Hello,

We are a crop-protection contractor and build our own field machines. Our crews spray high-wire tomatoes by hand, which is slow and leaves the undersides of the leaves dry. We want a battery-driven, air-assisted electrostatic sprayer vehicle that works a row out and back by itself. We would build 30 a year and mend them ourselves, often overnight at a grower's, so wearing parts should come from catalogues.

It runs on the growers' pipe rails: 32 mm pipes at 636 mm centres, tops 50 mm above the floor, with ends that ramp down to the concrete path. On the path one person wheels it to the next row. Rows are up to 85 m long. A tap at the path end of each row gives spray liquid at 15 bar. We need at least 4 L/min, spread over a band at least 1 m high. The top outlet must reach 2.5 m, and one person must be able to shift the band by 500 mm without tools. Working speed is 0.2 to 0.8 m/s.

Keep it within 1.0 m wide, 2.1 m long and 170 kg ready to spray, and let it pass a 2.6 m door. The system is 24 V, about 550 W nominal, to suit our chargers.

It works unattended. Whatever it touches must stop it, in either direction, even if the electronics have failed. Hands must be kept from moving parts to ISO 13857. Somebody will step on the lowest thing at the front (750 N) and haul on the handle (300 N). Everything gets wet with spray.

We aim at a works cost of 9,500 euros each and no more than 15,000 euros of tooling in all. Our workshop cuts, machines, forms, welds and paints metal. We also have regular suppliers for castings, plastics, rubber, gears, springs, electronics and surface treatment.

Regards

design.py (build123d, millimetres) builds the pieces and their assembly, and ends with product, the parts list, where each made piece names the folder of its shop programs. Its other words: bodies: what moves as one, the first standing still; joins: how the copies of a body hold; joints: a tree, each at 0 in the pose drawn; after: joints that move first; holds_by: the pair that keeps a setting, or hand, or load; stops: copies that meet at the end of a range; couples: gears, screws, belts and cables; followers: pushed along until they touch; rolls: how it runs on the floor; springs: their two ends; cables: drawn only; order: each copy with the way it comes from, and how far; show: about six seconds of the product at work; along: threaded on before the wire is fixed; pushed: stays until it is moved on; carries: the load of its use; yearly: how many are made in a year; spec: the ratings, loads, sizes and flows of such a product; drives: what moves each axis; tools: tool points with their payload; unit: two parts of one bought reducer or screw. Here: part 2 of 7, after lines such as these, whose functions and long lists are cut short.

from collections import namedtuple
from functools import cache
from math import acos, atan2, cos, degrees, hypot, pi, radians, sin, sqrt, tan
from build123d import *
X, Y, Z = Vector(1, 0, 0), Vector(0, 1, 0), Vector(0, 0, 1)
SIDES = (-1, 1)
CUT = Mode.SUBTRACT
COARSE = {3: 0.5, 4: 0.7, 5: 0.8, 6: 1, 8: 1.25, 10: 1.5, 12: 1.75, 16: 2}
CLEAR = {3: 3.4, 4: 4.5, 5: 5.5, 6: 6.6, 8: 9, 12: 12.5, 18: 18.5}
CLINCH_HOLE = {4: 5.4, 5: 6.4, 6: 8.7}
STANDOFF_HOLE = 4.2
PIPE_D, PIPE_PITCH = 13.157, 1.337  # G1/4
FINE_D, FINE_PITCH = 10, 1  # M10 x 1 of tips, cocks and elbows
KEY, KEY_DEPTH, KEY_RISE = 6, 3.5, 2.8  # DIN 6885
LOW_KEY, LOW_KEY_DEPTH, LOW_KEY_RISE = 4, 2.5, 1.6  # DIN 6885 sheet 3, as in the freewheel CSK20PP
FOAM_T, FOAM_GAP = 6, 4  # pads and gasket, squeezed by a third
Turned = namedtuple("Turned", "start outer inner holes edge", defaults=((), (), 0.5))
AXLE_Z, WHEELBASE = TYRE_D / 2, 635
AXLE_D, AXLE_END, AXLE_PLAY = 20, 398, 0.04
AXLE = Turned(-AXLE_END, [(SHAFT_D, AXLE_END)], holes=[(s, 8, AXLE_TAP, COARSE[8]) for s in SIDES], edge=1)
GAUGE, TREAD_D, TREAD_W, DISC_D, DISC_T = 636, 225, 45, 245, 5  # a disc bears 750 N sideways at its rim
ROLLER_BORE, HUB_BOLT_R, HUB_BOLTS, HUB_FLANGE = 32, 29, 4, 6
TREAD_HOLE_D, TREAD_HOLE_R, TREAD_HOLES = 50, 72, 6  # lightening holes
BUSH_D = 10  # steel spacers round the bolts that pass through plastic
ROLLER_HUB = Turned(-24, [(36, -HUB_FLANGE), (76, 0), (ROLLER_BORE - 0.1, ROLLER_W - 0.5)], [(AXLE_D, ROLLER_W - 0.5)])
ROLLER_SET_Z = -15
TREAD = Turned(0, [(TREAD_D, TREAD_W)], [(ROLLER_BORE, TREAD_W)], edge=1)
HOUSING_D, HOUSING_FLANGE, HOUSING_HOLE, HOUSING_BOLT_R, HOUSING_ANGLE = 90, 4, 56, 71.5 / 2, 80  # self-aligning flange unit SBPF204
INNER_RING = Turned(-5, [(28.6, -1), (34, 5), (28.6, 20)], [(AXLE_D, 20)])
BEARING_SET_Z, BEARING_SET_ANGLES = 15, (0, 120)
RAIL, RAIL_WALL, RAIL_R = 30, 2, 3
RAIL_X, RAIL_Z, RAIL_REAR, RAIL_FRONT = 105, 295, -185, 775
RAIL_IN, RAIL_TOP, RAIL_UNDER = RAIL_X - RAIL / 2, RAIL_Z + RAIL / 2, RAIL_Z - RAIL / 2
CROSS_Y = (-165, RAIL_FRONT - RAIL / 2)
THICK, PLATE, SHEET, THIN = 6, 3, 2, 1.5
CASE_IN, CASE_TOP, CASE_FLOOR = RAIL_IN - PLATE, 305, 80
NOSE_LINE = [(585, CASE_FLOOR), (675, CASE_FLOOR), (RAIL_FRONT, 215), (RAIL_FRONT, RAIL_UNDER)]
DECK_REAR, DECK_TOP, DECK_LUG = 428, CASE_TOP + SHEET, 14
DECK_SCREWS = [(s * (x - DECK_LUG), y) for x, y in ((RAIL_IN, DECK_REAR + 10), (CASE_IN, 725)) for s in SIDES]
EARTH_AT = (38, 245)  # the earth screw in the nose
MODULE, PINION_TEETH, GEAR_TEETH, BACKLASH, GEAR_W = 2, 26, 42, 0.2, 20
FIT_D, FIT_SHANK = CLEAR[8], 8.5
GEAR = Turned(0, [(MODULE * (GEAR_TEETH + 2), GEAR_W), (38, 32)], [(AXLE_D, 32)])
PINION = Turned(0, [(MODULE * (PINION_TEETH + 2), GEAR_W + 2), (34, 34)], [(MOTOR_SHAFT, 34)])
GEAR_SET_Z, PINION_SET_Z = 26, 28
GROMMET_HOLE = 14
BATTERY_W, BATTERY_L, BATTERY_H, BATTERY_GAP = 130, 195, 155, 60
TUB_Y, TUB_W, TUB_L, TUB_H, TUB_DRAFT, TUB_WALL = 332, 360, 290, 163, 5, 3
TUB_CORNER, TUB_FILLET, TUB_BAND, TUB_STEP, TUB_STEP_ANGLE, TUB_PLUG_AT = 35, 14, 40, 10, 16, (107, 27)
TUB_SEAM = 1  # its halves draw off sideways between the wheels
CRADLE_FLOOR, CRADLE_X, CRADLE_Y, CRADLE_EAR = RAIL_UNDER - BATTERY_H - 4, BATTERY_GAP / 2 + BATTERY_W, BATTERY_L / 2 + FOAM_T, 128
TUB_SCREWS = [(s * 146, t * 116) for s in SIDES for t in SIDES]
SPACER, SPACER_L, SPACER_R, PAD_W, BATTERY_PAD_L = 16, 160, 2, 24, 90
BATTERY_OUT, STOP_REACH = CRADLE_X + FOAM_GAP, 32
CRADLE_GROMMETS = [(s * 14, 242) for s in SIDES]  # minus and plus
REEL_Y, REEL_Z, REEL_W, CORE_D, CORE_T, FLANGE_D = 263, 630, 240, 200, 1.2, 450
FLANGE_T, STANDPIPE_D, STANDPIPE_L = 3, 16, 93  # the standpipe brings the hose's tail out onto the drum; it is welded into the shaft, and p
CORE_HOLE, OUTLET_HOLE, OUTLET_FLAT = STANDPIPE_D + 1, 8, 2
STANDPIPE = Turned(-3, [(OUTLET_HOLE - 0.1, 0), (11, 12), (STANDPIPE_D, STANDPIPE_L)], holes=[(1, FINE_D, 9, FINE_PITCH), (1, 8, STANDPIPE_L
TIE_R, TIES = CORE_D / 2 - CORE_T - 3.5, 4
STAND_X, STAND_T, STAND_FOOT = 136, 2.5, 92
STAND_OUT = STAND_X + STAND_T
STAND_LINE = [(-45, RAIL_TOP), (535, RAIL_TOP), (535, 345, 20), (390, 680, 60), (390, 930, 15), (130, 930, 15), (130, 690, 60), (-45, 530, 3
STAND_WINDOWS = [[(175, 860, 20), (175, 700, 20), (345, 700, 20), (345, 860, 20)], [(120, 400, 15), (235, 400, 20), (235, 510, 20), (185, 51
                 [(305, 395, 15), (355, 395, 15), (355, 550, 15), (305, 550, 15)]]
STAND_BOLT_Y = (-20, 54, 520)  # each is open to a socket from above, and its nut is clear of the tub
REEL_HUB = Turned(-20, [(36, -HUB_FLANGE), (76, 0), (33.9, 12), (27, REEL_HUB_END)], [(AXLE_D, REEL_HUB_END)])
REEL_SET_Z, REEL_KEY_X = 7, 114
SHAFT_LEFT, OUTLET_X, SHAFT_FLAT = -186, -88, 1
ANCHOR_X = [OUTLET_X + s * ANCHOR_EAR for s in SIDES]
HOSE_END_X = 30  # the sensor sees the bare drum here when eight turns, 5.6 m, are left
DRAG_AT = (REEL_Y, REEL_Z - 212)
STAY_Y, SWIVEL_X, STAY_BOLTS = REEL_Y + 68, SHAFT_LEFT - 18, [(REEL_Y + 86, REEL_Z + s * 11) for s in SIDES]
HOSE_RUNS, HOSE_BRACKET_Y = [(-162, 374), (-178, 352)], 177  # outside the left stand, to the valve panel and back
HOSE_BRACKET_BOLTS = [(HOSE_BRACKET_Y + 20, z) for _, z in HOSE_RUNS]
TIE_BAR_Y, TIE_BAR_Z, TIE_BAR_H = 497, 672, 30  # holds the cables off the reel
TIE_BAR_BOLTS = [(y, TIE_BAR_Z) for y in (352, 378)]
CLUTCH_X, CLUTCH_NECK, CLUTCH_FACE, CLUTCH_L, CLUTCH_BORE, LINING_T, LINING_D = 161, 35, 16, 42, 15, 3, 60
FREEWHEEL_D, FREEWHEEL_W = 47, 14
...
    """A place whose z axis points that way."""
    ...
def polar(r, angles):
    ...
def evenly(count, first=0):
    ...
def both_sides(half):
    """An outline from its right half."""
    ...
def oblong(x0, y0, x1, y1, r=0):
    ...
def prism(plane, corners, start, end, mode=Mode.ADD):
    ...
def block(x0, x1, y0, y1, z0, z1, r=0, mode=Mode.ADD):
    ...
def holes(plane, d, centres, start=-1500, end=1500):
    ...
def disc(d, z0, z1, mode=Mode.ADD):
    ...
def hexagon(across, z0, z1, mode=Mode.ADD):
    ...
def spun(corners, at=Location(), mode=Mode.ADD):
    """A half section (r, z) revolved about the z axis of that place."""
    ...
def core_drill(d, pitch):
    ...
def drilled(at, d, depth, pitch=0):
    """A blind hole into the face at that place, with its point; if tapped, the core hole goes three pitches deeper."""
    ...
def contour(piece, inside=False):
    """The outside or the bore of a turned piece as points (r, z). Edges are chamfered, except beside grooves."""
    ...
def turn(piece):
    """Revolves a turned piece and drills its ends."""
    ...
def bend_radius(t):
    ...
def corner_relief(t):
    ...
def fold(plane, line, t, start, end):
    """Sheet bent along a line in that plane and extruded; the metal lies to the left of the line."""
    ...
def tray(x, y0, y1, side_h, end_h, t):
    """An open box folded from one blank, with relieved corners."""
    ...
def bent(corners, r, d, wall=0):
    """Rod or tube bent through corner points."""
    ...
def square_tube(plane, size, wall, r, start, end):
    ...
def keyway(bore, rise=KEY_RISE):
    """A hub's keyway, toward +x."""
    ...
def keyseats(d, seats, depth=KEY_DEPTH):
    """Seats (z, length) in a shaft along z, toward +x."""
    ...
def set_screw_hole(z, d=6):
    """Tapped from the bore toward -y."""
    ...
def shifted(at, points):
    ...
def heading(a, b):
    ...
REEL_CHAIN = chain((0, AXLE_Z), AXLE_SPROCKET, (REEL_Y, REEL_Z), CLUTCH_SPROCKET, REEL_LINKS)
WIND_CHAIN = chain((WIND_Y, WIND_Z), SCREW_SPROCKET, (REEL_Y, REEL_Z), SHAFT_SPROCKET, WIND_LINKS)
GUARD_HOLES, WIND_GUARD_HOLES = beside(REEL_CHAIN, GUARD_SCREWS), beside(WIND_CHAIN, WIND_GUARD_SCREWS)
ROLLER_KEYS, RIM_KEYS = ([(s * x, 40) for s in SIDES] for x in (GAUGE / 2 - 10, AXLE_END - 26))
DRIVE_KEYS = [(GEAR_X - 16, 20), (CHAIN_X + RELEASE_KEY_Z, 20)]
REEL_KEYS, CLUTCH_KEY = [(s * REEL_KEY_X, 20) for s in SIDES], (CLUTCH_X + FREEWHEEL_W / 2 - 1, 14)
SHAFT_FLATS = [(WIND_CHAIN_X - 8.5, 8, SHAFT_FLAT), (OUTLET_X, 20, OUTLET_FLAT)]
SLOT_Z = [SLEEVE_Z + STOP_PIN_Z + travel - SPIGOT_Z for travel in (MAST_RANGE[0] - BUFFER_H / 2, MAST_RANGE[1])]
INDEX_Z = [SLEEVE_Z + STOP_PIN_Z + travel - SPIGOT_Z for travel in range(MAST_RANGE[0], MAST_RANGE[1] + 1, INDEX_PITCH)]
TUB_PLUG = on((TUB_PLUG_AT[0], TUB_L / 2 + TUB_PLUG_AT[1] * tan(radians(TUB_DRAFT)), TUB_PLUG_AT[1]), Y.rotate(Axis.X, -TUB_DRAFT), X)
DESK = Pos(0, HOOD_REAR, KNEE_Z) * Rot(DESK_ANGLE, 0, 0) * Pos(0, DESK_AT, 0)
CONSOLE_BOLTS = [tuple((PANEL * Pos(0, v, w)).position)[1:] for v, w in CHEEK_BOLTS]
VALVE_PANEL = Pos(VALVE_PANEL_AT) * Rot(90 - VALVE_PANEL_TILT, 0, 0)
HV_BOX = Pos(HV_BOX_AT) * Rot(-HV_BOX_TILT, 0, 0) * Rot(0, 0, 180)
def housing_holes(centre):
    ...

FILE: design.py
def make_nose():
    with BuildPart() as p:
        fold(Plane.YZ, [(NOSE_LINE[0][0] + 10, CASE_FLOOR), *NOSE_LINE[1:]], PLATE, -CASE_IN, CASE_IN)
        holes(Plane.XZ, GROMMET_HOLE, AHEAD_AT)
        holes(Plane.XZ, CLINCH_HOLE[6], [EARTH_AT])
    return p.part


def make_deck():
    with BuildPart() as p:
        block(0.5 - RAIL_IN, RAIL_IN - 0.5, DECK_REAR, RAIL_FRONT - RAIL - 5, 0, SHEET, 4)
        holes(Plane.XY, CLEAR[6], DECK_SCREWS)
        holes(Plane.XY, CLEAR[6], shifted((0, PUMP_Y), PUMP_MOUNTS))
        holes(Plane.XY, CLINCH_HOLE[5], shifted((0, MANIFOLD_Y), MANIFOLD_BOLTS))
        holes(Plane.XY, CLINCH_HOLE[4], shifted(FUSE_AT, FUSE_EARS))
        holes(Plane.XY, GROMMET_HOLE, [DECK_CABLE_HOLE])
    return p.part


def make_deck_lug():
    with BuildPart() as p:
        prism(Plane.XY, [(-11, -10, 6), (DECK_LUG, -10), (DECK_LUG, 10), (-11, 10, 6)], -PLATE, 0)
        holes(Plane.XY, CLINCH_HOLE[6], [(0, 0)])
    return p.part


def make_hose_stay():
    with BuildPart() as p:
        square_tube(Plane.XY, SPACER, THIN, SPACER_R, RAIL_TOP, HOSE_STAY_Z)
    return p.part


def make_hose_eye():
    with BuildPart() as p:
        block(HOSE_EYES[0] - 14, HOSE_STAY_X + 13, CROSS_Y[1] - 13, HOSE_EYE_Y + 14, 0, SHEET, 6)
        holes(Plane.XY, GROMMET_HOLE, [(x, HOSE_EYE_Y) for x in (*HOSE_EYES, CABLE_EYE)])
        holes(Plane.XY, 4, [(HOSE_STAY_X, CROSS_Y[1])])  # vent
    return p.part


def make_cradle():
    x, y, top = RAIL_X + RAIL / 2, CRADLE_Y + SHEET, RAIL_UNDER - CRADLE_FLOOR
    neck = CRADLE_Y - 2 * SHEET
    ear = [(x + 6, neck, 2), (x + 6, CRADLE_EAR, 4), (CRADLE_X, CRADLE_EAR, 12)]
    with BuildPart() as p:
        fold(Plane.YZ, [(-y, top), (-y, -SHEET), (y, -SHEET), (y, top)], SHEET, -x, x)
        prism(Plane.XY, both_sides([*ear, *[(u, -v, r) for u, v, r in reversed(ear)]]), -SHEET, 0)
        holes(Plane.XZ, 80, [(s * 62, top / 2 - 10) for s in SIDES])
        holes(Plane.XZ, GROMMET_HOLE, shifted((0, -CRADLE_FLOOR), CRADLE_GROMMETS), -y, 0)
        holes(Plane.XY, CLEAR[6], TUB_SCREWS)
    return p.part


def make_battery_spacer():
    with BuildPart() as p:
        square_tube(Plane.XZ, SPACER, THIN, SPACER_R, -SPACER_L / 2, SPACER_L / 2)
    return p.part


def make_battery_pad():
    with BuildPart() as p:
        block(-PAD_W / 2, PAD_W / 2, -BATTERY_PAD_L / 2, BATTERY_PAD_L / 2, -FOAM_T, 0, 4)
    return p.part


def make_battery_stop():
    """The battery slides in between end pads that only touch it; the stop's two pads press it in and down as the screws are tightened."""
    x, toe, top, lip = BATTERY_OUT + SHEET, BATTERY_OUT - STOP_REACH, BATTERY_H + FOAM_GAP + SHEET, BATTERY_PAD_L / 2 + 3
    with BuildPart() as p:
        prism(Plane.YZ, both_sides([(CRADLE_EAR, 12), (CRADLE_EAR, 30, 10), (lip, 90, 30), (lip, top - 12)]), BATTERY_OUT, x)
        fold(Plane.XZ, [(x, top - 12), (x, top), (toe, top)], SHEET, -lip, lip)
        for s in SIDES:
            fold(Plane.XZ, [(toe, 0), (x, 0), (x, 12)], SHEET, *sorted((s * CRADLE_Y, s * CRADLE_EAR)))
        holes(Plane.XY, CLINCH_HOLE[6], TUB_SCREWS[2:])
    return p.part


def make_gusset():
    with BuildPart() as p:
        prism(Plane.YZ, [(RAIL_FRONT, 222), (YOKE_Y, 222), (YOKE_Y, YOKE_Z[1] - 7), (MAST_Y + 25, YOKE_Z[1], 10), (MAST_Y + 8, 318, 4), (RAIL_FRONT, RAIL_TOP - RAIL_R)], 0, PLATE)
    return p.part


def make_hood_seat():
    with BuildPart() as p:
        fold(Plane.YZ, [(SEAT_Y[1], HOOD_Z), (SEAT_Y[0], HOOD_Z), (SEAT_Y[0], SEAT_LIP)], PLATE, -20, 20)
    return p.part


def make_hood_lug():
    with BuildPart() as p:
        prism(Plane.XZ, both_sides([(12, 0), (12, HOOD_SCREW_Z - RAIL_TOP + 14, 8)]), 0, PLATE)
        holes(Plane.XZ, CLINCH_HOLE[6], [(0, HOOD_SCREW_Z - RAIL_TOP)])
    return p.part


# Axles and wheels


def axle(seats):
    with BuildPart() as p:
        turn(AXLE)
        keyseats(AXLE_D, seats)
    return p.part


def make_rear_axle():
    return axle(ROLLER_KEYS + RIM_KEYS + DRIVE_KEYS)


def make_front_axle():
    return axle(ROLLER_KEYS)


def gear_outline(teeth):
    """Involute teeth of 20 degrees, the first on +x."""
    pitch, pressure = MODULE * teeth / 2, radians(20)
    base, root, tip = pitch * cos(pressure), pitch - 1.25 * MODULE, pitch + MODULE
    roll = lambda r: tan(acos(base / r)) - acos(base / r) if r > base else 0
    flank = [(r, degrees(pi / 2 / teeth - BACKLASH / 2 / pitch + roll(pitch) - roll(r))) for r in [root + (tip - root) * k / 5 for k in range(6)]]
    edges = []
    for a in evenly(teeth):
        rising, falling = ([Vector(*polar(r, [a + s * half])[0]) for r, half in flank] for s in SIDES)
        edges += [Edge.make_spline(rising), Edge.make_three_point_arc(rising[-1], polar(tip, [a])[0], falling[-1]), Edge.make_spline(falling[::-1]),
                  Edge.make_three_point_arc(falling[0], *polar(root, [a + 180 / teeth, a + 360 / teeth - flank[0][1]]))]
    return Face(Wire(edges))


def spur_gear(blank, teeth, set_z):
    with BuildPart() as p:
        turn(blank)
        extrude(gear_outline(teeth), amount=blank.outer[-1][1], dir=Z, mode=Mode.INTERSECT)
        keyway(blank.inner[0][0])
        set_screw_hole(set_z)
    return p.part


def make_gear():
    return spur_gear(GEAR, GEAR_TEETH, GEAR_SET_Z)


def make_pinion():
    return spur_gear(PINION, PINION_TEETH, PINION_SET_Z)


HUB_HOLES = polar(HUB_BOLT_R, evenly(HUB_BOLTS, 45))


def make_roller_hub():
    with BuildPart() as p:
        turn(ROLLER_HUB)
        keyway(AXLE_D)
        holes(Plane.XY, CLEAR[6], HUB_HOLES)
        set_screw_hole(ROLLER_SET_Z)
    return p.part


def make_roller_disc():
    with BuildPart() as p:
        disc(DISC_D, 0, DISC_T)
        disc(ROLLER_BORE + 0.1, 0, DISC_T, CUT)
        holes(Plane.XY, CLEAR[6], HUB_HOLES)
    return p.part


def make_roller_tread():
    with BuildPart() as p:
        turn(TREAD)
        holes(Plane.XY, BUSH_D, HUB_HOLES)
        holes(Plane.XY, TREAD_HOLE_D, polar(TREAD_HOLE_R, evenly(TREAD_HOLES)))
    return p.part


# Chain guards and idlers


def guard_line(run, r):
    """Round both sprockets, in three facets each."""
    onward = heading(run.first[0], run.second[0])
    return [c for (centre, _), first in ((run.first, 112.5), (run.second, 292.5)) for c in shifted(centre, polar(r / cos(radians(22.5)), [onward + first + 45 * k for k in range(4)]))]


def pan(run, r, depth, way):
    """A cover on the plane x = 0, with a flange folded that way along x from each of its edges."""
    floor = guard_line(run, r - bend_radius(THIN))
    prism(Plane.YZ, floor, *sorted((0, way * THIN)))
    corners, out = [Vector(0, *c) for c in floor], bend_radius(THIN) + THIN
    for a, b in zip(corners, corners[1:] + corners[:1]):
        fold(Plane((a + b) / 2, (b - a).cross(X), (a - b) * way), [(-1, 0), (out, 0), (out, depth)], THIN, 1 - (b - a).length / 2, (b - a).length / 2 - 1)


def idler_slot(run):
    r, (inward, outward) = CLEAR[6] / 2, IDLER_TRAVEL
    prism(Plane((0, *run.idler[0]), (0, *polar(1, [run.normal])[0]), X), oblong(inward - r, -r, outward + r, r, r), -PLATE, PLATE, CUT)


GUARD_BACK_LINE = [(*c, 3) for c in guard_line(REEL_CHAIN, GUARD_R + 2)]


def make_guard_back():
    neck, toe = RAIL_UNDER - 14, RAIL_IN + 3 - GUARD_X
    with BuildPart() as p:
        prism(Plane.YZ, GUARD_BACK_LINE, 0, SHEET)
        prism(Plane.YZ, oblong(-FLANGE_D, neck, FLANGE_D, HOOD_TOP), 0, SHEET, CUT)
        fold(Plane.XZ, [(SHEET, neck), (SHEET, RAIL_UNDER), (toe, RAIL_UNDER)], SHEET, -GUARD_FOLD[1], -GUARD_FOLD[0])
        block(toe, toe + 36, STAND_BOLT_Y[0] - 14, STAND_BOLT_Y[1], RAIL_UNDER - SHEET, RAIL_UNDER, 6)
        holes(Plane.YZ, RELEASE_FLANGE.outer[1][0] + 4, [(0, AXLE_Z)])
        holes(Plane.YZ, CLEAR[5], [(RELEASE_STAY, AXLE_Z)])
        holes(Plane.YZ, CLINCH_HOLE[5], GUARD_HOLES[:2])
        holes(Plane.XY, CLEAR[8], [(RAIL_X - GUARD_X, y) for y in STAND_BOLT_Y[:2]])
    return p.part

def make_idler_plate():
    """The upper half of the reel chain's back wall."""
    with BuildPart() as p:
        prism(Plane.YZ, GUARD_BACK_LINE, -PLATE, 0)
        prism(Plane.YZ, oblong(-FLANGE_D, 0, FLANGE_D, RAIL_UNDER + 2), -PLATE, 0, CUT)
        holes(Plane.YZ, CLUTCH_HUB.outer[0][0] + 6, [(REEL_Y, REEL_Z)])
        holes(Plane.YZ, CLEAR[5], GUARD_HOLES[2:])
        idler_slot(REEL_CHAIN)
    return p.part


def make_guard_cover():
    """It slides out along the axle to bare the chain; the clutch nut is set from outside."""
    with BuildPart() as p:
        pan(REEL_CHAIN, GUARD_R, GUARD_W + THIN - 1, -1)
        holes(Plane.YZ, AXLE_D + 4, [(0, AXLE_Z)])
        holes(Plane.YZ, 58, [(REEL_Y, REEL_Z)])
        holes(Plane.YZ, CLEAR[5], GUARD_HOLES)
    return p.part


def make_wind_guard():
    with BuildPart() as p:
        pan(WIND_CHAIN, WIND_GUARD_R, WIND_GUARD_W + THIN - 1, 1)
        holes(Plane.YZ, AXLE_D + 4, [(REEL_Y, REEL_Z)])
        holes(Plane.YZ, CLEAR[5], WIND_GUARD_HOLES)
    return p.part


def make_guard_post():
    with BuildPart() as p:
        turn(GUARD_POST)
    return p.part


def make_wind_guard_post():
    with BuildPart() as p:
        turn(WIND_GUARD_POST)
    return p.part


def make_reel_idler():
    with BuildPart() as p:
        turn(REEL_IDLER)
    return p.part


def make_wind_idler():
    with BuildPart() as p:
        turn(WIND_IDLER)
    return p.part


# Reel and level-wind


def stand(side):
    heel = RAIL_TOP + 12
    with BuildPart() as p:
        fold(Plane.XZ, [(STAND_FOOT - STAND_X, RAIL_TOP), (STAND_T, RAIL_TOP), (STAND_T, heel)], STAND_T, -STAND_LINE[1][0], -STAND_LINE[0][0])
        prism(Plane.YZ, [(STAND_LINE[0][0], heel), (STAND_LINE[1][0], heel), *STAND_LINE[2:]], 0, STAND_T)
        for window in STAND_WINDOWS:
            prism(Plane.YZ, window, 0, STAND_T, CUT)
        holes(Plane.XY, CLEAR[8], [(RAIL_X - STAND_X, y) for y in STAND_BOLT_Y])
        housing_holes((REEL_Y, REEL_Z))
        holes(Plane.YZ, 28.1, [(WIND_Y, WIND_Z)])
        holes(Plane.YZ, CLEAR[5], [(WIND_Y + s * BUSH_BOLT_R, WIND_Z) for s in SIDES])
        holes(Plane.YZ, CLEAR[6], [(WIND_Y, WIND_Z - GUIDE_ROD_DROP), *BOX_BOLTS, *CONSOLE_BOLTS])
        holes(Plane.YZ, CLEAR[5], SCREEN_SCREWS)
        holes(Plane.YZ, CLEAR[5], GUARD_HOLES[2:] if side > 0 else WIND_GUARD_HOLES)
        holes(Plane.YZ, CLINCH_HOLE[5], TIE_BAR_BOLTS)
        if side > 0:
            holes(Plane.YZ, CLEAR[12], [DRAG_AT])
        else:
            holes(Plane.YZ, CLINCH_HOLE[5], STAY_BOLTS + HOSE_BRACKET_BOLTS)
            idler_slot(WIND_CHAIN)
            holes(Plane.YZ, 36, [FEED_HOLE_AT])
            mirror(about=Plane.YZ, mode=Mode.REPLACE)
    return p.part


def make_left_stand():
    return stand(-1)


def make_right_stand():
    return stand(1)


def make_reel_shaft():
    with BuildPart() as p:
        turn(REEL_SHAFT)
        keyseats(AXLE_D, REEL_KEYS)
        keyseats(AXLE_D, [CLUTCH_KEY], LOW_KEY_DEPTH)
        for z, length, depth in SHAFT_FLATS:
            block(AXLE_D / 2 - depth, AXLE_D, -AXLE_D, AXLE_D, z - length / 2, z + length / 2, mode=CUT)
        holes(Plane.YZ, OUTLET_HOLE, [(0, OUTLET_X)], 0, AXLE_D)
    return p.part


def make_reel_hub():
    with BuildPart() as p:
        turn(REEL_HUB)
        keyway(AXLE_D)
        holes(Plane.XY, 6, HUB_HOLES)
        set_screw_hole(REEL_SET_Z)
    return p.part


TIE_HOLES = polar(TIE_R, evenly(TIES, 45))


def make_reel_flange():
    with BuildPart() as p:
        disc(FLANGE_D, 0, FLANGE_T)
        disc(34.1, 0, FLANGE_T, CUT)
        holes(Plane.XY, CLEAR[6], HUB_HOLES + TIE_HOLES)
    return p.part


def make_reel_core():
    with BuildPart() as p:
        disc(CORE_D, -REEL_W / 2, REEL_W / 2)
        disc(CORE_D - 2 * CORE_T, -REEL_W / 2, REEL_W / 2, CUT)
        holes(Plane.YZ, CORE_HOLE, [(0, OUTLET_X)], -CORE_D, 0)
        holes(Plane.XZ, CLINCH_HOLE[5], [(0, x) for x in ANCHOR_X], -CORE_D, 0)
    return p.part


def make_standpipe():
    with BuildPart() as p:
        turn(STANDPIPE)
    return p.part


def make_clutch_hub():
    with BuildPart() as p:
        turn(CLUTCH_HUB)
        for s in SIDES:
            block(-CLUTCH_NECK, CLUTCH_NECK, s * CLUTCH_FLATS / 2, s * CLUTCH_NECK, FLATS_FROM, CLUTCH_HUB.outer[-1][1], mode=CUT)
        set_screw_hole(FREEWHEEL_W / 2, RING_SCREW)
    return p.part


def make_clutch_bush():
    with BuildPart() as p:
        turn(CLUTCH_BUSH)
    return p.part


def make_clutch_lining():
    with BuildPart() as p:
        disc(LINING_D, 0, LINING_T)
        disc(CLUTCH_BUSH_D + 0.3, 0, LINING_T, CUT)
    return p.part


def make_pressure_plate():
    """The hub's flats drive it, so that both linings work and the nut stays put."""
    with BuildPart() as p:
        with BuildSketch():
            Circle(CLUTCH_NECK / 2 + 0.2)
            Rectangle(LINING_D, CLUTCH_FLATS + 0.4, mode=Mode.INTERSECT)
        bore = extrude(amount=PLATE, mode=Mode.PRIVATE)
        disc(CLUTCH_HUB.outer[0][0], 0, PLATE)
        add(bore, mode=CUT)
    return p.part


def make_hose_bracket():
    (_, high), (x, low) = HOSE_RUNS
    with BuildPart() as p:
        fold(Plane.XY, [(x + STAND_OUT - 14, HOSE_BRACKET_Y), (0, HOSE_BRACKET_Y), (0, HOSE_BRACKET_BOLTS[0][0] + 10)], SHEET, low - 14, high + 14)
        holes(Plane.XZ, GROMMET_HOLE, shifted((STAND_OUT, 0), HOSE_RUNS))
        holes(Plane.YZ, CLEAR[5], HOSE_BRACKET_BOLTS)
    return p.part


def make_tie_bar():
    heel, ties = TIE_BAR_BOLTS[0][0] - 10, [FRONT_ENTRIES["home"][0] + (k - 0.5) * FRONT_PITCH for k in range(22)]
    with BuildPart() as p:
        fold(Plane.XY, [(-STAND_OUT, heel), (-STAND_OUT, TIE_BAR_Y), (STAND_OUT, TIE_BAR_Y), (STAND_OUT, heel)], SHEET, -TIE_BAR_H / 2, TIE_BAR_H / 2)
        holes(Plane.YZ, CLEAR[5], shifted((0, -TIE_BAR_Z), TIE_BAR_BOLTS))
        holes(Plane.XZ, CLEAR[12], [(HOSE_END_X, 0)])
        holes(Plane.XZ, 5, [(x, 0) for x in ties if abs(x - HOSE_END_X) > 13])  # for cable ties
    return p.part


def make_swivel_stay():
    reach = SWIVEL_X + STAND_OUT
    with BuildPart() as p:
        fold(Plane.XY, [(reach - 10, STAY_Y), (0, STAY_Y), (0, STAY_BOLTS[0][0] + 10)], SHEET, -20, 20)
        prism(Plane.XZ, [(reach - 15, -6.5), (reach + 6.5, -6.5, 6.5), (reach + 6.5, 6.5, 6.5), (reach - 15, 6.5)], -STAY_Y - SHEET, -STAY_Y, CUT)
        holes(Plane.YZ, CLEAR[5], shifted((0, -REEL_Z), STAY_BOLTS))
    return p.part


def make_wind_bush():
    with BuildPart() as p:
        turn(WIND_BUSH)
        holes(Plane.XY, CLEAR[5], polar(BUSH_BOLT_R, evenly(2)))
    return p.part


def make_guide_rod():
    with BuildPart() as p:
        turn(GUIDE_ROD)
    return p.part


def make_carriage():
    with BuildPart() as p:
        prism(Plane.YZ, oblong(-CARRIAGE_T / 2, -CARRIAGE_UNDER, CARRIAGE_T / 2, CARRIAGE_TOP), -CARRIAGE_W / 2, CARRIAGE_W / 2)
        for d, z in CARRIAGE_BORES:
            holes(Plane.YZ, d, [(0, z)])
        spun([*contour(EYE_BORE, True), (0, CARRIAGE_T / 2), (0, -CARRIAGE_T / 2)], on((0, 0, -EYE_DROP), Y), CUT)
        disc(PAWL_D, 0, CARRIAGE_TOP, CUT)
        for x, y in PAWL_SCREWS:
            drilled(Pos(x, y, CARRIAGE_TOP), 4, PAWL_SCREW_DEPTH, COARSE[4])
    return p.part


def make_pawl_cover():
    with BuildPart() as p:
        block(1 - CARRIAGE_W / 2, CARRIAGE_W / 2 - 1, -CARRIAGE_T / 2, CARRIAGE_T / 2, 0, SHEET, 4)
        holes(Plane.XY, CLEAR[4], PAWL_SCREWS)
    return p.part


def make_inner_guard():
    toe, r = SCREEN_SCREWS[0][0] + 11, HOSE_SLOT_H / 2
    with BuildPart() as p:
        fold(Plane.XY, both_sides([(-STAND_X, toe), (-STAND_X, SCREEN_HEEL), (-SCREEN_X, SCREEN_Y)]), SHEET, *SCREEN_Z)
        prism(Plane.XZ, oblong(-HOSE_SLOT_X, HOSE_SLOT_Z - r, HOSE_SLOT_X, HOSE_SLOT_Z + r, r), 0, -SCREEN_Y, CUT)
        holes(Plane.XZ, GROMMET_HOLE, SCREEN_GROMMETS)
        holes(Plane.XZ, CLEAR[18], [BEHIND_AT])
        holes(Plane.XZ, CLINCH_HOLE[6], [CLIP_AT])
        holes(Plane.YZ, CLINCH_HOLE[5], SCREEN_SCREWS)
    return p.part


# Hose guide, handle and valve panel


def make_guide_frame():
    x = GUIDE_IN + SHEET
    with BuildPart() as p:
        fold(Plane.XZ, [(-x, GUIDE_TOP - 4), (-x, RAIL_TOP), (x, RAIL_TOP), (x, GUIDE_TOP - 4)], SHEET, -GUIDE_FRONT, -GUIDE_REAR)
        prism(Plane.YZ, [(GUIDE_FRONT, 335), (GUIDE_FRONT, GUIDE_TOP), (SIDE_ROLLER_Y + BRIDGE_W / 2, GUIDE_TOP)], -x, x, CUT)
        block(-66, 66, GUIDE_REAR - 10, SIDE_ROLLER_Y - 16, RAIL_TOP, GUIDE_FLOOR, 8, CUT)
        holes(Plane.YZ, CLEAR[5], [(LONG_ROLLER_Y, z) for z in LONG_ROLLER_Z])
        holes(Plane.YZ, CLINCH_HOLE[5], [(SIDE_ROLLER_Y, z) for z in BRIDGE_SCREW_Z])
        holes(Plane.XY, CLEAR[5], [(s * SIDE_ROLLER_X, SIDE_ROLLER_Y) for s in SIDES])
        holes(Plane.XY, CLEAR[8], [(s * GUIDE_BOLT_X, CROSS_Y[0]) for s in SIDES])
    return p.part


def make_guide_bridge():
    x, low, lip = GUIDE_IN + 2 * SHEET, BRIDGE_SCREW_Z[0] - 12, BRIDGE_W / 2 + corner_relief(SHEET)
    with BuildPart() as p:
        fold(Plane.XZ, [(x, low), (x, GUIDE_TOP + SHEET), (-x, GUIDE_TOP + SHEET), (-x, low)], SHEET, -BRIDGE_W / 2, BRIDGE_W / 2)
        fold(Plane.YZ, [(0, GUIDE_TOP), (lip, GUIDE_TOP), (lip, GUIDE_TOP + BRIDGE_LIP)], SHEET, SHEET - GUIDE_IN, GUIDE_IN - SHEET)
        holes(Plane.YZ, CLEAR[5], [(0, z) for z in BRIDGE_SCREW_Z])
        holes(Plane.XY, CLEAR[5], [(s * SIDE_ROLLER_X, 0) for s in SIDES])
    return p.part


def make_long_roller():
    with BuildPart() as p:
        turn(LONG_ROLLER)
    return p.part


def make_side_roller():
    with BuildPart() as p:
        turn(SIDE_ROLLER)
    return p.part


def make_long_pin():
    with BuildPart() as p:
        turn(LONG_PIN)
    return p.part


def make_side_pin():
    with BuildPart() as p:
        turn(SIDE_PIN)
    return p.part


UPRIGHT_Z = RAIL_UNDER + RAIL_WALL + UPRIGHT_D / 2  # its foot lies in the rail
UPRIGHT_PATH = [(0, UPRIGHT_FOOT, UPRIGHT_Z), (0, UPRIGHT_Y, UPRIGHT_Z), (0, UPRIGHT_Y, UPRIGHT_TOP)]
LOOP_PATH = [(x, y, 0) for x, y in both_sides([(LOOP_GAP / 2, 0), (LOOP_W / 2, 0), (LOOP_W / 2, -LOOP_DEPTH)])]


def make_upright():
    with BuildPart() as p:
        bent(UPRIGHT_PATH, UPRIGHT_R, UPRIGHT_D, HANDLE_WALL)
        holes(Plane.YZ, BUSH_D + 0.1, [(UPRIGHT_Y, z) for z in PANEL_BOLT_Z])
        holes(Plane.YZ, LOOP_D, [(UPRIGHT_Y, LOOP_Z)])
    return p.part


def make_upright_sleeve():
    with BuildPart() as p:
        turn(UPRIGHT_SLEEVE)
    return p.part


def make_handle_loop():
    with BuildPart() as p:
        bent(LOOP_PATH, LOOP_R, LOOP_D, HANDLE_WALL)
    return p.part


def make_handle_tab():
    with BuildPart() as p:
        prism(Plane.XZ, oblong(7, -TAB_H / 2, 7 + TAB_W, TAB_H / 2, 4), -PLATE / 2, PLATE / 2)
        holes(Plane.XZ, LOOP_D, [(0, 0)])
    return p.part


def make_lever_lug():
    root, (y, z), top = UPRIGHT_Y + UPRIGHT_D / 2, STRAINER_AT, LEVER_AT[1] + 17
    with BuildPart() as p:
        prism(Plane.YZ, [(root, z - 14), (y + 22, z - 14, 6), (y + 22, z + 16, 6), (LEVER_AT[0] + 20, top, 8), (root, top)], -PLATE / 2, PLATE / 2)
        holes(Plane.YZ, CLEAR[5], STRAINER_BOLTS)
        holes(Plane.YZ, CLINCH_HOLE[5], shifted(LEVER_AT, LEVER_BOLTS))
    return p.part


def make_valve_panel():
    x, depth, relief = VALVE_PANEL_X, VALVE_PANEL_DEPTH, corner_relief(THIN)
    deep = depth + VALVE_PANEL_H * tan(radians(VALVE_PANEL_TILT))
    bolts = [(VALVE_PANEL.inverse() * Pos(0, UPRIGHT_Y, z)).position for z in PANEL_BOLT_Z]
    with BuildPart() as p:
        fold(Plane.XZ, [(x, -deep), (x, 0), (-x, 0), (-x, -deep)], THIN, relief, VALVE_PANEL_H)
        prism(Plane.YZ, [(0, -depth), (-VALVE_PANEL_H, -deep), (0, -deep)], -x, x, CUT)
        fold(Plane.YZ, [(0, -depth), (0, 0), (-depth, 0)], THIN, relief - x, x - relief)
        holes(Plane.XZ, CLINCH_HOLE[5], [TOP_SCREW_AT])
        holes(Plane.YZ, CLEAR[6], [(b.Y, b.Z) for b in bolts])
        holes(Plane.YZ, 16.3, [CHARGE_AT], 0, x)
        for d, at in ((42.5, GAUGE_AT), (SWITCH_HOLE, COCK_AT), (SWITCH_HOLE, SPRAY_SWITCH_AT)):
            holes(Plane.XY, d, [at])
    return p.part


# Hood and tub


@cache
def hood_body(wall=0):
    """The faceted shell's outside, or the room inside its wall."""
    with BuildPart() as p:
        for plane, corners, mode in ((Plane.YZ, HOOD_SIDE, Mode.ADD), (Plane.XZ, both_sides(HOOD_END), Mode.INTERSECT), (Plane.XY, both_sides(HOOD_PLAN), Mode.INTERSECT)):
            with BuildSketch(plane):
                Polygon(*corners, align=None)
                offset(amount=-HOOD_R, kind=Kind.INTERSECTION)
            extrude(amount=1200, both=True, mode=mode)
        offset(amount=HOOD_R - wall, kind=Kind.ARC)
    return p.part


WINDOW = both_sides([(WINDOW_X, HOOD_Z - 20), (WINDOW_X, WINDOW_TOP, WINDOW_R)])
DESK_OPENING = oblong(-OPENING_W / 2, -OPENING_H / 2, OPENING_W / 2, OPENING_H / 2, OPENING_R)
LATCH_HOLES = [(s * LATCH_X, z) for s in SIDES for z in LATCH_SCREW_Z]
HOOD_SCREW_HOLES = [(s * RAIL_X, HOOD_SCREW_Z) for s in SIDES]


def make_hood():
    with BuildPart() as p:
        add(hood_body())
        add(hood_body(HOOD_WALL), mode=CUT)
        prism(Plane.XY, both_sides(HOOD_MOUTH), HOOD_Z - 1, HOOD_FRONT_Z + HOOD_R, CUT)
        prism(Plane.XZ, WINDOW, -HOOD_REAR - WINDOW_DEPTH, 1 - HOOD_REAR, CUT)
        prism(Plane(DESK), DESK_OPENING, -HOOD_WALL - 2, 1, CUT)
        holes(Plane.XZ, CLEAR[4], LATCH_HOLES, 0, 200)
        holes(Plane.XZ, CLEAR[8], HOOD_SCREW_HOLES, -800, -600)
    return p.part


@cache
def tub_body(wall=0, extra=0):
    """The tub's outside, or the room inside its wall."""
    with BuildPart() as p:
        with BuildSketch(Plane.XY.offset(wall)):
            RectangleRounded(TUB_W - 2 * wall, TUB_L - 2 * wall, TUB_CORNER - wall)
        extrude(amount=TUB_H - TUB_BAND - TUB_STEP - wall, taper=-TUB_DRAFT)
        for rise, angle in ((TUB_STEP, TUB_STEP_ANGLE), (TUB_BAND + extra, TUB_DRAFT)):
            extrude(p.faces().sort_by(Axis.Z)[-1], amount=rise, taper=-angle)
        fillet(p.faces().sort_by(Axis.Z)[0].edges(), TUB_FILLET - wall)
    return p.part


def make_tub_half():
    with BuildPart() as p:
        add(tub_body())
        add(tub_body(TUB_WALL, 1), mode=CUT)
        split(bisect_by=Plane.YZ.offset(TUB_SEAM / 2))
        holes(Plane.XY, BUSH_D, TUB_SCREWS[2:])
        holes(Plane(TUB_PLUG), BUSH_D, [(0, 0)], -2 * TUB_WALL, 1)
    return p.part


def make_control_panel():
    with BuildPart() as p:
        fold(Plane.XZ, [(STAND_X, -CHEEK_L), (STAND_X, 0), (-STAND_X, 0), (-STAND_X, -CHEEK_L)], PLATE, -PANEL_H / 2, PANEL_H / 2)
        prism(Plane.YZ, [(-PANEL_H / 2, -20), (CHEEK_BOLTS[0][0] - 15, -CHEEK_L), (-PANEL_H / 2, -CHEEK_L)], -STAND_X, STAND_X, CUT)
        holes(Plane.YZ, CLINCH_HOLE[6], CHEEK_BOLTS)
        for d, at in ((BUTTON_HOLE, [STOP_AT, START_AT]), (METER_HOLE, [METER_AT]), (KNOB_HOLE, KNOB_AT), (SWITCH_HOLE, [MAIN_SWITCH_AT])):
            holes(Plane.XY, d, at)
        with Locations(*[Pos(*at) * Rot(0, 0, a) * Pos(TICK_R, 0) for at in KNOB_AT for a in TICK_ANGLES]):
            Box(TICK_L, 0.4, 0.6, mode=CUT)
    return p.part


def make_panel_gasket():
    x, y = OPENING_W / 2 + 2, OPENING_H / 2 + 2
    with BuildPart() as p:
        block(-x - 9, x + 9, -y - 9, y + 9, 0, FOAM_T, 8)
        block(-x, x, -y, y, 0, FOAM_T, OPENING_R, CUT)
    return p.part


# Control box and valves

BOX_EARS = [*shifted(DRIVER_AT, DRIVER_EARS), *shifted(CONTACTOR_AT, CONTACTOR_EARS), *[ear for at in (RELAY_AT, FUSE_BLOCK_AT, MINUS_BAR_AT) for ear in shifted(at, RELAY_EARS)]]

def make_control_box():
    """Its walls meet at the corners, which are TIG-welded shut down to the reliefs."""
    x, y, relief = STAND_X - THIN, BOX_L / 2 - THIN, corner_relief(THIN)
    with BuildPart() as p:
        tray(STAND_X, -BOX_L / 2, BOX_L / 2, BOX_H, BOX_H, THIN)
        for s in SIDES:
            block(s * x, s * STAND_X, -y, y, relief, BOX_H)
            block(CORNER_GAP - x, x - CORNER_GAP, s * y, s * BOX_L / 2, relief, BOX_H)
        holes(Plane.XZ, CLINCH_HOLE[4], shifted((0, ENTRY_Z - BOX_Z), SEAL_SCREWS))
        holes(Plane.YZ, CLINCH_HOLE[6], shifted((-BOX_Y, -BOX_Z), BOX_BOLTS))
        holes(Plane.XZ, CLINCH_HOLE[4], [(s * BOX_LID_X, BOX_H - BOX_LID_DROP) for s in SIDES])
        prism(Plane.XZ, oblong(-ENTRY_X, ENTRY_Z - BOX_Z - ENTRY_SLOT / 2, ENTRY_X, ENTRY_Z - BOX_Z + ENTRY_SLOT / 2, 5), -BOX_L, BOX_L, CUT)
        holes(Plane.XY, STANDOFF_HOLE, shifted((BOARD_AT[0], BOARD_AT[1] - BOX_Y), BOARD_HOLES))
        holes(Plane.XY, CLINCH_HOLE[4], shifted((0, -BOX_Y), BOX_EARS))
    return p.part


LID_RISE = FOAM_GAP + THIN


def make_box_lid():
    y, skirt = BOX_L / 2 + THIN, LID_RISE + BOX_LID_DROP + 7
    with BuildPart() as p:
        tray(STAND_X + 7, -y, y, skirt, skirt, THIN)
        holes(Plane.XZ, CLEAR[4], [(s * BOX_LID_X, LID_RISE + BOX_LID_DROP) for s in SIDES])
    return p.part


def make_lid_gasket():
    x, y = STAND_X + 3, BOX_L / 2
    with BuildPart() as p:
        block(-x, x, -y, y, 0, FOAM_T, 1)
        block(12 - x, x - 12, 12 - y, y - 12, 0, FOAM_T, 4, CUT)
    return p.part


def entry_seal(entries):
    """One of two halves that close round the finished leads; its notches are a tenth under the cables' sizes, and grip them."""
    with BuildPart() as p:
        prism(Plane.XZ, both_sides([(SEAL_X, 0), (SEAL_X, SEAL_H, 4)]), -ENTRY_T / 2, ENTRY_T / 2)
        holes(Plane.XZ, CLEAR[4], SEAL_SCREWS)
        for x, d in entries.values():
            holes(Plane.XZ, 0.9 * d, [(x, 0)])
    return p.part


def make_seal_frame():
    with BuildPart() as p:
        block(-SEAL_X, SEAL_X, -SEAL_H, SEAL_H, 0, PLATE, 4)
        block(-ENTRY_X, ENTRY_X, -ENTRY_SLOT / 2, ENTRY_SLOT / 2, 0, PLATE, 5, CUT)
        holes(Plane.XY, CLEAR[4], SEAL_SCREWS)
    return p.part


def make_front_seal():
    return entry_seal(FRONT_ENTRIES)


def make_rear_seal():
    return entry_seal(REAR_ENTRIES)


def make_controller_board():
    with BuildPart() as p:
        block(-BOARD_W / 2, BOARD_W / 2, -BOARD_L / 2, BOARD_L / 2, 0, BOARD_T)
        holes(Plane.XY, 3.2, BOARD_HOLES)
    return p.part


MANIFOLD_PORTS = [on((s * VALVE_X, MANIFOLD_L / 2, 0), Y, X) for s in SIDES]
MANIFOLD_INLET = on((-MANIFOLD_W / 2, GALLERY_Y, 0), -X, Y)
GALLERY_D, GALLERY_L, PORT_DEPTH = 8, MANIFOLD_W / 2 + VALVE_X + 4, 12


def make_manifold():
    with BuildPart() as p:
        Box(MANIFOLD_W, MANIFOLD_L, MANIFOLD_H)
        drilled(MANIFOLD_INLET, GALLERY_D, GALLERY_L)
        for port in (MANIFOLD_INLET, *MANIFOLD_PORTS):
            drilled(port, PIPE_D, PORT_DEPTH, PIPE_PITCH)
        holes(Plane.XY, CLEAR[5], MANIFOLD_BOLTS)
    return p.part


# Bumper


BUMPER_PATH = [(x, y, 0) for x, y in both_sides([(BUMPER_W / 2, -BUMPER_R), (BUMPER_W / 2 - BUMPER_R, 0)])]
ROD_SLOPE = Vector(0, BUMPER_Y - ROD_KNEE, BUMPER_Z - ROD_Z).normalized()
ROD_PATH = [(0, ROD_TAIL, ROD_Z), (0, ROD_KNEE, ROD_Z), Vector(0, BUMPER_Y, BUMPER_Z) - ROD_SLOPE * 5]


def make_bumper_bar():
    with BuildPart() as p:
        bent(BUMPER_PATH, BUMPER_R, BUMPER_D, BUMPER_WALL)
    return p.part


def make_bumper_rod():
    with BuildPart() as p:
        bent(ROD_PATH, BUMPER_R, BUMPER_D, ROD_WALL)
        holes(Plane.YZ, BUMPER_D, [(BUMPER_Y, BUMPER_Z)])
        holes(Plane.YZ, COLLAR_PIN, [(y, ROD_Z) for y in COLLAR_Y])
    return p.part


def make_bumper_guide():
    with BuildPart() as p:
        block(0, BLOCK_L, -BLOCK_T / 2, BLOCK_T / 2, -BLOCK_H / 2, BLOCK_H / 2)
        holes(Plane.XZ, BLOCK_BORE, [(ROD_X - RAIL_IN, 0)])
        holes(Plane.YZ, CLEAR[6], [(0, s * BLOCK_SCREW_Z) for s in SIDES])
    return p.part


YOKE_SCREWS = [(0, s * YOKE_SCREW_R) for s in SIDES]


def make_bumper_yoke():
    (low, high), end = YOKE_Z, ROD_X + YOKE_EAR
    with BuildPart() as p:
        prism(Plane.XZ, both_sides([(end, low, 30), (end, 2 * ROD_Z - low - 10, 30), (RAIL_IN + 12, YOKE_WAIST, 20), (RAIL_IN + 8, high, 10)]), -PLATE, 0)
        prism(Plane.XZ, both_sides([(CASE_IN - 10, low), (CASE_IN - 30, YOKE_ARCH, 12)]), -PLATE, 0, CUT)
        for s in SIDES:
            holes(Plane.XZ, YOKE_HOLE, [(s * ROD_X, ROD_Z)])
            holes(Plane.XZ, CLINCH_HOLE[6], shifted((s * ROD_X, ROD_Z), YOKE_SCREWS))
        holes(Plane.XZ, CLEAR[18], AHEAD_AT)
        holes(Plane.XZ, KEY_HOLE, [EARTH_AT, (0, SOCKET_Z + SOCKET_SET_Z[0])])  # for the keys of the screws behind it
    return p.part


def make_yoke_bush():
    with BuildPart() as p:
        turn(YOKE_BUSH)
        holes(Plane.XY, CLEAR[6], YOKE_SCREWS)
    return p.part


def make_bumper_spring():
    with BuildPart() as p:
        round_tube(SPRING_D, SPRING_WIRE, SPRING_L)
    return p.part


# Mast


def make_mast_socket():
    with BuildPart() as p:
        turn(SOCKET)
        spun([(0, SOCKET_FLOOR), (SOCKET_BORE / 2, SOCKET_FLOOR), (SOCKET_BORE / 2, SOCKET_H - SOCKET.edge), (SOCKET_BORE / 2 + SOCKET.edge, SOCKET_H), (0, SOCKET_H)], mode=CUT)
        for z in SOCKET_SET_Z:
            set_screw_hole(z, SOCKET_SCREW)
    return p.part


def round_tube(d, wall, length):
    disc(d, 0, length)
    disc(d - 2 * wall, 0, length, CUT)


def make_inner_mast():
    with BuildPart() as p:
        round_tube(SPIGOT_D, SPIGOT_WALL, SPIGOT_TOP - SPIGOT_Z)
        prism(Plane.XZ, oblong(-SLOT_W / 2, SLOT_Z[0] - SLOT_W / 2, SLOT_W / 2, SLOT_Z[1] + SLOT_W / 2, SLOT_W / 2), 0, SPIGOT_D, CUT)
        holes(Plane.YZ, GLIDER_PIN, [(0, SPIGOT_TOP - SPIGOT_Z + GLIDER_PIN_Z)])
        holes(Plane.YZ, INDEX_HOLE, [(0, z) for z in INDEX_Z], -SPIGOT_D, 0)
    return p.part


def make_mast_liner():
    with BuildPart() as p:
        turn(LINER)
        set_screw_hole(STOP_PIN_Z, LINER_HOLE)
        holes(Plane.YZ, LINER_HOLE, [(0, STOP_PIN_Z)], -SLEEVE_D, 0)
    return p.part


def make_mast_glider():
    with BuildPart() as p:
        turn(GLIDER)
        holes(Plane.YZ, GLIDER_PIN + 0.2, [(0, GLIDER_PIN_Z)])
    return p.part


def make_mast_sleeve():
    with BuildPart() as p:
        turn(SLEEVE)
        set_screw_hole(STOP_PIN_Z, 8)
        holes(Plane.YZ, INDEX_THREAD[0], [(0, STOP_PIN_Z)], -SLEEVE_D, 0)
        for x, y in polar(1, CLAMP_ANGLES):
            holes(Plane((0, 0, CLAMP_Z), z_dir=(x, y, 0)), 8, [(0, 0)], 0, SLEEVE_D)
    return p.part


def make_post():
    with BuildPart() as p:
        round_tube(POST_D, POST_WALL, POST_TOP - POST_Z)
        holes(Plane.XZ, GAS_PIN, [(0, GAS_PIN_Z - POST_Z)])
    return p.part


def make_post_collar():
    """The gas spring's pin locates it on the post, and a hand screw takes up its play."""
    with BuildPart() as p:
        round_tube(POST_COLLAR_D, POST_COLLAR_WALL, POST_COLLAR_H)
        holes(Plane.XZ, GAS_PIN, [(0, POST_COLLAR_H / 2)])
        holes(Plane.YZ, 6, [(0, POST_COLLAR_H / 2)], -POST_COLLAR_D, 0)
    return p.part


def make_gas_seat():
    with BuildPart() as p:
        round_tube(GAS_SEAT_D, GAS_SEAT_WALL, GAS_SEAT_L)
    return p.part


def make_boom_bracket():
    neck = BRACKET_REACH - 16
    with BuildPart() as p:
        fold(Plane.YZ, [(BRACKET_REACH, -BAR_H / 2), (BRACKET_REACH, BRACKET_RISE), (neck, BRACKET_RISE)], PLATE, -BAR_W / 2, BAR_W / 2)
        prism(Plane.XY, both_sides([(26, -26, 22), (26, 45, 30), (BAR_W / 2, neck)]), BRACKET_RISE - PLATE, BRACKET_RISE)
        holes(Plane.XY, POST_D + 0.3, [(0, 0)])
        holes(Plane.XY, CLINCH_HOLE[4], [(s * SPLITTER_EAR, SPLITTER_Y - MAST_Y) for s in SIDES])
        holes(Plane.XZ, CLEAR[6], [(x, 0) for x in BAR_BOLT_X])
    return p.part


TUBE_X, TUBE_SEAT, TUBE_SCREW = (-RISER_X, -AIR_X, AIR_X, RISER_X), TUBE_D + 0.2, 5


def seat_bar(bolt_hole):
    with BuildPart() as p:
        block(-BAR_W / 2, BAR_W / 2, 0, BAR_T, -BAR_H / 2, BAR_H / 2)
        holes(Plane.XY, TUBE_SEAT, [(x, 0) for x in TUBE_X])
        holes(Plane.XY, LEAD_SEAT, [(0, 0)])  # the rings' leads pass here
        holes(Plane.XZ, bolt_hole, [(x, 0) for x in BAR_BOLT_X])
    return p.part


def make_clamp_bar():
    return seat_bar(CLEAR[6])


def make_clamp_cap():
    """Each tube has its own set screw, so that all four are held whatever their sizes."""
    with BuildPart() as p:
        add(seat_bar(6))
        holes(Plane.XZ, TUBE_SCREW, [(x, 0) for x in TUBE_X])
    return p.part


PAD_L = 104


def make_box_pad():
    with BuildPart() as p:
        block(-34, 34, 0, PAD_L, -PLATE, 0, 6)
        holes(Plane.XY, CLEAR[5], HV_PAD_BOLTS)
    return p.part


def make_box_gusset():
    low, high, drop = [(HV_BOX * Pos(0, a, -PLATE - b)).position - Vector(0, MAST_Y, HV_BOX_AT[2]) for a, b in ((-2, 0), (PAD_L - 6, 0), (PAD_L - 6, 12))]
    with BuildPart() as p:
        prism(Plane.YZ, [(-POST_D / 2, -55), (-POST_D / 2, 20), (low.Y, low.Z), (high.Y, high.Z), (drop.Y, drop.Z, 4), (-POST_D / 2 - 24, -45, 20)], -THICK / 2, THICK / 2)
    return p.part


def make_mast_box():
    """A splash guard over sealed units; it drains at its corners."""
    with BuildPart() as p:
        tray(HV_BOX_W / 2 - THIN, 0, HV_BOX_L, HV_SIDE_H, HV_BOX_H - THIN, THIN)
        holes(Plane.YZ, CLINCH_HOLE[4], HV_SCREWS)
        holes(Plane.XY, CLINCH_HOLE[5], HV_PAD_BOLTS)
        holes(Plane.XY, CLEAR[12], HV_GLANDS)
        holes(Plane.XY, CLEAR[4], shifted(HV_MODULE_AT, HV_MODULE_SCREWS))
        holes(Plane.XZ, BUTTON_HOLE, [LAMP_AT], -HV_BOX_L, 10 - HV_BOX_L)
    return p.part


def make_mast_box_lid():
    x, skirt, end = HV_BOX_W / 2, HV_SKIRT_Z, HV_BOX_L + VISOR
    with BuildPart() as p:
        fold(Plane.XZ, [(x, skirt), (x, HV_BOX_H), (-x, HV_BOX_H), (-x, skirt)], THIN, -end, 0)
        prism(Plane.YZ, [(HV_BOX_L, skirt), (end, skirt), (end, HV_BOX_H - VISOR_LIP)], -x, x, CUT)
        holes(Plane.YZ, CLEAR[4], HV_SCREWS)
        holes(Plane.YZ, KNOB_HOLE, [HV_KNOB_AT], 0, x)
    return p.part


def make_lamp_plate():
    with BuildPart() as p:
        prism(Plane.XZ, oblong(2 - HV_BOX_W / 2, 1, HV_BOX_W / 2 - 2, HV_BOX_H - 4, 3), -SHEET, 0)
        holes(Plane.XZ, BUTTON_HOLE, [LAMP_AT])
    return p.part


# Boom


def riser(span, ports):
    with BuildPart() as p:
        round_tube(TUBE_D, TUBE_WALL, span[1] - span[0])
        holes(Plane.XZ, PORT, [(0, z - span[0]) for z in ports], 0, TUBE_D)
    return p.part


def make_liquid_riser():
    return riser(RISER_Z, HEAD_Z)


def make_air_riser():
    return riser(AIR_RISER_Z, AIR_Z)


def make_lead_tube():
    """The rings' leads are tied along it."""
    with BuildPart() as p:
        round_tube(TUBE_D, TUBE_WALL, LEAD_TUBE_Z[1] - LEAD_TUBE_Z[0])
    return p.part


def make_tube_plug():
    with BuildPart() as p:
        turn(TUBE_PLUG)
    return p.part


def make_tube_tail():
    with BuildPart() as p:
        turn(TUBE_TAIL)
    return p.part


def make_head_tee():
    with BuildPart() as p:
        turn(TEE)
        holes(Plane.XZ, TEE_HOLE, [(0, 0)])
        holes(Plane.XZ, HEAD_PORT, [(0, HEAD_OFFSET)])
    return p.part


def make_tee_plug():
    with BuildPart() as p:
        turn(TEE_PLUG)
    return p.part


def make_air_tee():
    with BuildPart() as p:
        turn(AIR_TEE)
        holes(Plane.XZ, TEE_HOLE, [(0, 0)])
    return p.part


def make_head_body():
    face, run = HEAD_FLATS / 2, 0.5 / tan(radians(LEAD_IN))
    seats = [(HEAD_MOUTH, -face), (HEAD_HOLE, (HEAD_MOUTH - HEAD_HOLE) * run - face), (HEAD_HOLE, HEAD_STEP), (HEAD_SEAT, HEAD_STEP + (HEAD_HOLE - HEAD_SEAT) * run), (HEAD_SEAT, face)]
    with BuildPart() as p:
        turn(HEAD_BODY)
        disc(O_RING_SEAT[0], HEAD_NOSE - O_RING_SEAT[1], HEAD_NOSE, CUT)
        for s in SIDES:
            block(-HEAD_D, HEAD_D, s * HEAD_FLATS / 2, s * HEAD_D, HEAD_BODY.start, HEAD_FLAT_END, mode=CUT)
        spun([(0, -face), *[(d / 2, y) for d, y in seats], (0, face)], on((0, 0, 0), Y, X), CUT)
    return p.part


SHROUD_PORT, JETS_AT = on((SHROUD_PORT_X, 0, HOLDER_T / 2), X, Y), polar(JET_R, evenly(JETS, 180))


def holder_blank():
    with BuildPart() as p:
        block(PILLAR_X - SHED_D / 2 - 2, SHROUD_PORT_X, -TIP_FLANGE / 2, TIP_FLANGE / 2, 0, HOLDER_T, 10)
        holes(Plane.XY, TIP_THREAD + 0.2, [(0, 0)])
        holes(Plane.XY, PILLAR_D + 0.1, [(PILLAR_X, 0)])
    return p.part


def make_ring_holder():
    with BuildPart() as p:
        add(holder_blank())
        spun(oblong(SHROUD_R - SHROUD_W / 2, 0, SHROUD_R + SHROUD_W / 2, SHROUD_DEPTH), mode=CUT)
        holes(Plane.XY, JET_D, JETS_AT)
        drilled(SHROUD_PORT, BARB_THREAD, BARB_DEPTH, COARSE[BARB_THREAD])
    return p.part


def make_ring_pillar():
    with BuildPart() as p:
        turn(PILLAR)
        holes(Plane.YZ, RING_WIRE, [(0, RING_Z - HOLDER_FACE)])
    return p.part


def make_ring_electrode():
    with BuildPart() as p:
        with BuildLine():
            stem = Line((-RING_STEM, 0), (-RING_NECK, 0))
            neck = JernArc(stem @ 1, stem % 1, RING_BEND, RING_TURN)
            JernArc(neck @ 1, neck % 1, RING_R, -RING_ARC)
        with BuildSketch(Plane.YZ.offset(-RING_STEM)):
            Circle(RING_WIRE / 2)
        sweep()
    return p.part


AIR_PORT_DEPTH, NOZZLE_DEPTH, AIR_BLOCK_R = 11, 12.5, 3
BLOCK_PORTS = [on((0, AIR_BLOCK_W / 2, 0), Y, X), on((0, 0, AIR_BLOCK_H / 2), Z, X)]  # for the two heads above it


def make_air_block():
    with BuildPart() as p:
        prism(Plane.YZ, oblong(-AIR_BLOCK_W / 2, -AIR_BLOCK_H / 2, AIR_BLOCK_W / 2, AIR_BLOCK_H / 2, AIR_BLOCK_R), -AIR_BLOCK_L / 2, AIR_BLOCK_L / 2)
        drilled(on((0, 0, -AIR_BLOCK_H / 2), -Z), FINE_D, AIR_PORT_DEPTH, FINE_PITCH)
        holes(Plane.YZ, core_drill(8, COARSE[8]), [(0, 0)])
        for s in SIDES:
            holes(Plane.YZ, 8, [(0, 0)], s * (AIR_BLOCK_L / 2 - NOZZLE_DEPTH), s * AIR_BLOCK_L)
        for port in BLOCK_PORTS:
            drilled(port, core_drill(BARB_THREAD, COARSE[BARB_THREAD]), port.position.length)
            drilled(port, BARB_THREAD, BARB_DEPTH, COARSE[BARB_THREAD])
    return p.part


def make_air_nozzle():
    with BuildPart() as p:
        turn(AIR_NOZZLE)
    return p.part


# Standard parts

HEX = {3: (5.5, 2.4), 4: (7, 3.2), 5: (8, 4.7), 6: (10, 5.2), 8: (13, 6.8), 10: (16, 5), 12: (18, 6), 14: (19, 5), 16: (24, 8), 18: (24, 4)}  # across flats, height of the nut
SOCKET_KEY = {4: 3, 5: 4, 6: 5, 8: 6}


def hex_head(across, z0, z1):
    hexagon(across, z0, z1)
    r, c = across / 2, across / 16
    for z, way in ((z0, 1), (z1, -1)):
        spun([(r, z), (r * 1.3, z), (r * 1.3, z + way * c * 2)], mode=CUT)


def shank(d, length):
    spun([(0, 0), (d / 2, 0), (d / 2, 0.1 * d - length), (0.4 * d, -length), (0, -length)])


@cache
def make_hex_bolt(d, length):
    with BuildPart() as p:
        hex_head(HEX[d][0], 0, {6: 4, 8: 5.3}[d])
        shank(d, length)
    return p.part


def make_fit_bolt():
    with BuildPart() as p:
        add(make_hex_bolt(8, 20))
        disc(FIT_D, -FIT_SHANK, 0)
    return p.part


@cache
def make_cap_screw(d, length):
    r = {4: 7, 5: 8.5, 6: 10, 8: 13}[d] / 2
    with BuildPart() as p:
        spun([(0, 0), (r, 0), (r, 0.9 * d), (0.9 * r, d), (0, d)])
        hexagon(SOCKET_KEY[d], 0.45 * d, d, CUT)
        shank(d, length)
    return p.part


@cache
def make_button_screw(d, length):
    r, h = {3: (2.8, 2.4), 4: (3.8, 2.2), 5: (4.75, 2.75), 6: (5.25, 3.3)}[d]
    with BuildPart() as p:
        spun([(0, 0), (r, 0), (r, 0.2 * h), (0.75 * r, 0.8 * h, r / 2), (0.45 * r, h), (0, h)])
        hexagon(0.6 * d, 0.4 * h, h, CUT)
        shank(d, length)
    return p.part


@cache
def make_set_screw(d, length, dog=0):
    with BuildPart() as p:
        shank(d, length - d / 2 * bool(dog))
        if dog:
            disc(dog, -length, d / 2 - length)
        hexagon(d / 2, -min(d / 2, length / 2), 0, CUT)
    return p.part


@cache
def make_nut(d, insert=0):
    across, h = HEX[d]
    with BuildPart() as p:
        hex_head(across, 0, h)
        if insert:
            spun([(0, h), (0.47 * across, h), (0.4 * across, h + insert), (0, h + insert)])
        disc(d, 0, h + insert, CUT)
    return p.part


def make_dome_nut(d):
    across, h = HEX[d][0], 0.8 * d
    with BuildPart() as p:
        hex_head(across, 0, h)
        spun([(0, h), (0.475 * across, h), (0.475 * across, 2 * d, 0.45 * across), (0, 2 * d)])
        disc(d, 0, 1.2 * d, CUT)
    return p.part


@cache
def make_ring(bore, d, h):
    """Washers, spacers, standoffs and ring nuts."""
    with BuildPart() as p:
        disc(d, 0, h)
        disc(bore, 0, h, CUT)
    return p.part


@cache
def make_clinch_nut(d):
    body, h = {4: (7.9, 2), 5: (8.7, 2), 6: (11, 4)}[d]
    with BuildPart() as p:
        disc(body, 0, h)
        disc(CLINCH_HOLE[d], -0.9, 0)
        disc(d, -1, h, CUT)
    return p.part


def make_trip_stud():
    with BuildPart() as p:
        turn(Turned(0, [(TRIP_STUD_D, TRIP_STUD_L)], edge=0.4))
    return p.part


def make_collar():
    with BuildPart() as p:
        turn(Turned(-COLLAR_W / 2, [(COLLAR_D, COLLAR_W / 2)], [(BUMPER_D, COLLAR_W / 2)]))
        holes(Plane.YZ, COLLAR_PIN, [(0, 0)])
    return p.part


@cache
def make_key(length, height=KEY):
    with BuildPart() as p:
        prism(Plane.YZ, oblong(-KEY / 2, -length / 2, KEY / 2, length / 2, KEY / 2), 0, height)
    return p.part


TIE_L = REEL_W + 22


def make_tie_rod():
    with BuildPart() as p:
        disc(6, -TIE_L, 0)
    return p.part


def make_bearing_housing():
    middle = HOUSING_FLANGE / 2
    half = [(17.05, 3.05), (14.35, 3.05), (14.35, 6.5), (20, 6.5), (20, 8), (24, 8), (26, middle), (HOUSING_D / 2, middle)]
    with BuildPart() as p:
        spun([(r, middle + s * z) for s in SIDES for r, z in half[::s]])
        holes(Plane.XY, CLEAR[8], polar(HOUSING_BOLT_R, evenly(3)))
    return p.part


def make_inner_ring():
    with BuildPart() as p:
        turn(INNER_RING)
        for a in BEARING_SET_ANGLES:
            holes(Plane.XZ.rotated((0, 0, a)), 6, [(0, BEARING_SET_Z)], 0, AXLE_D)
    return p.part
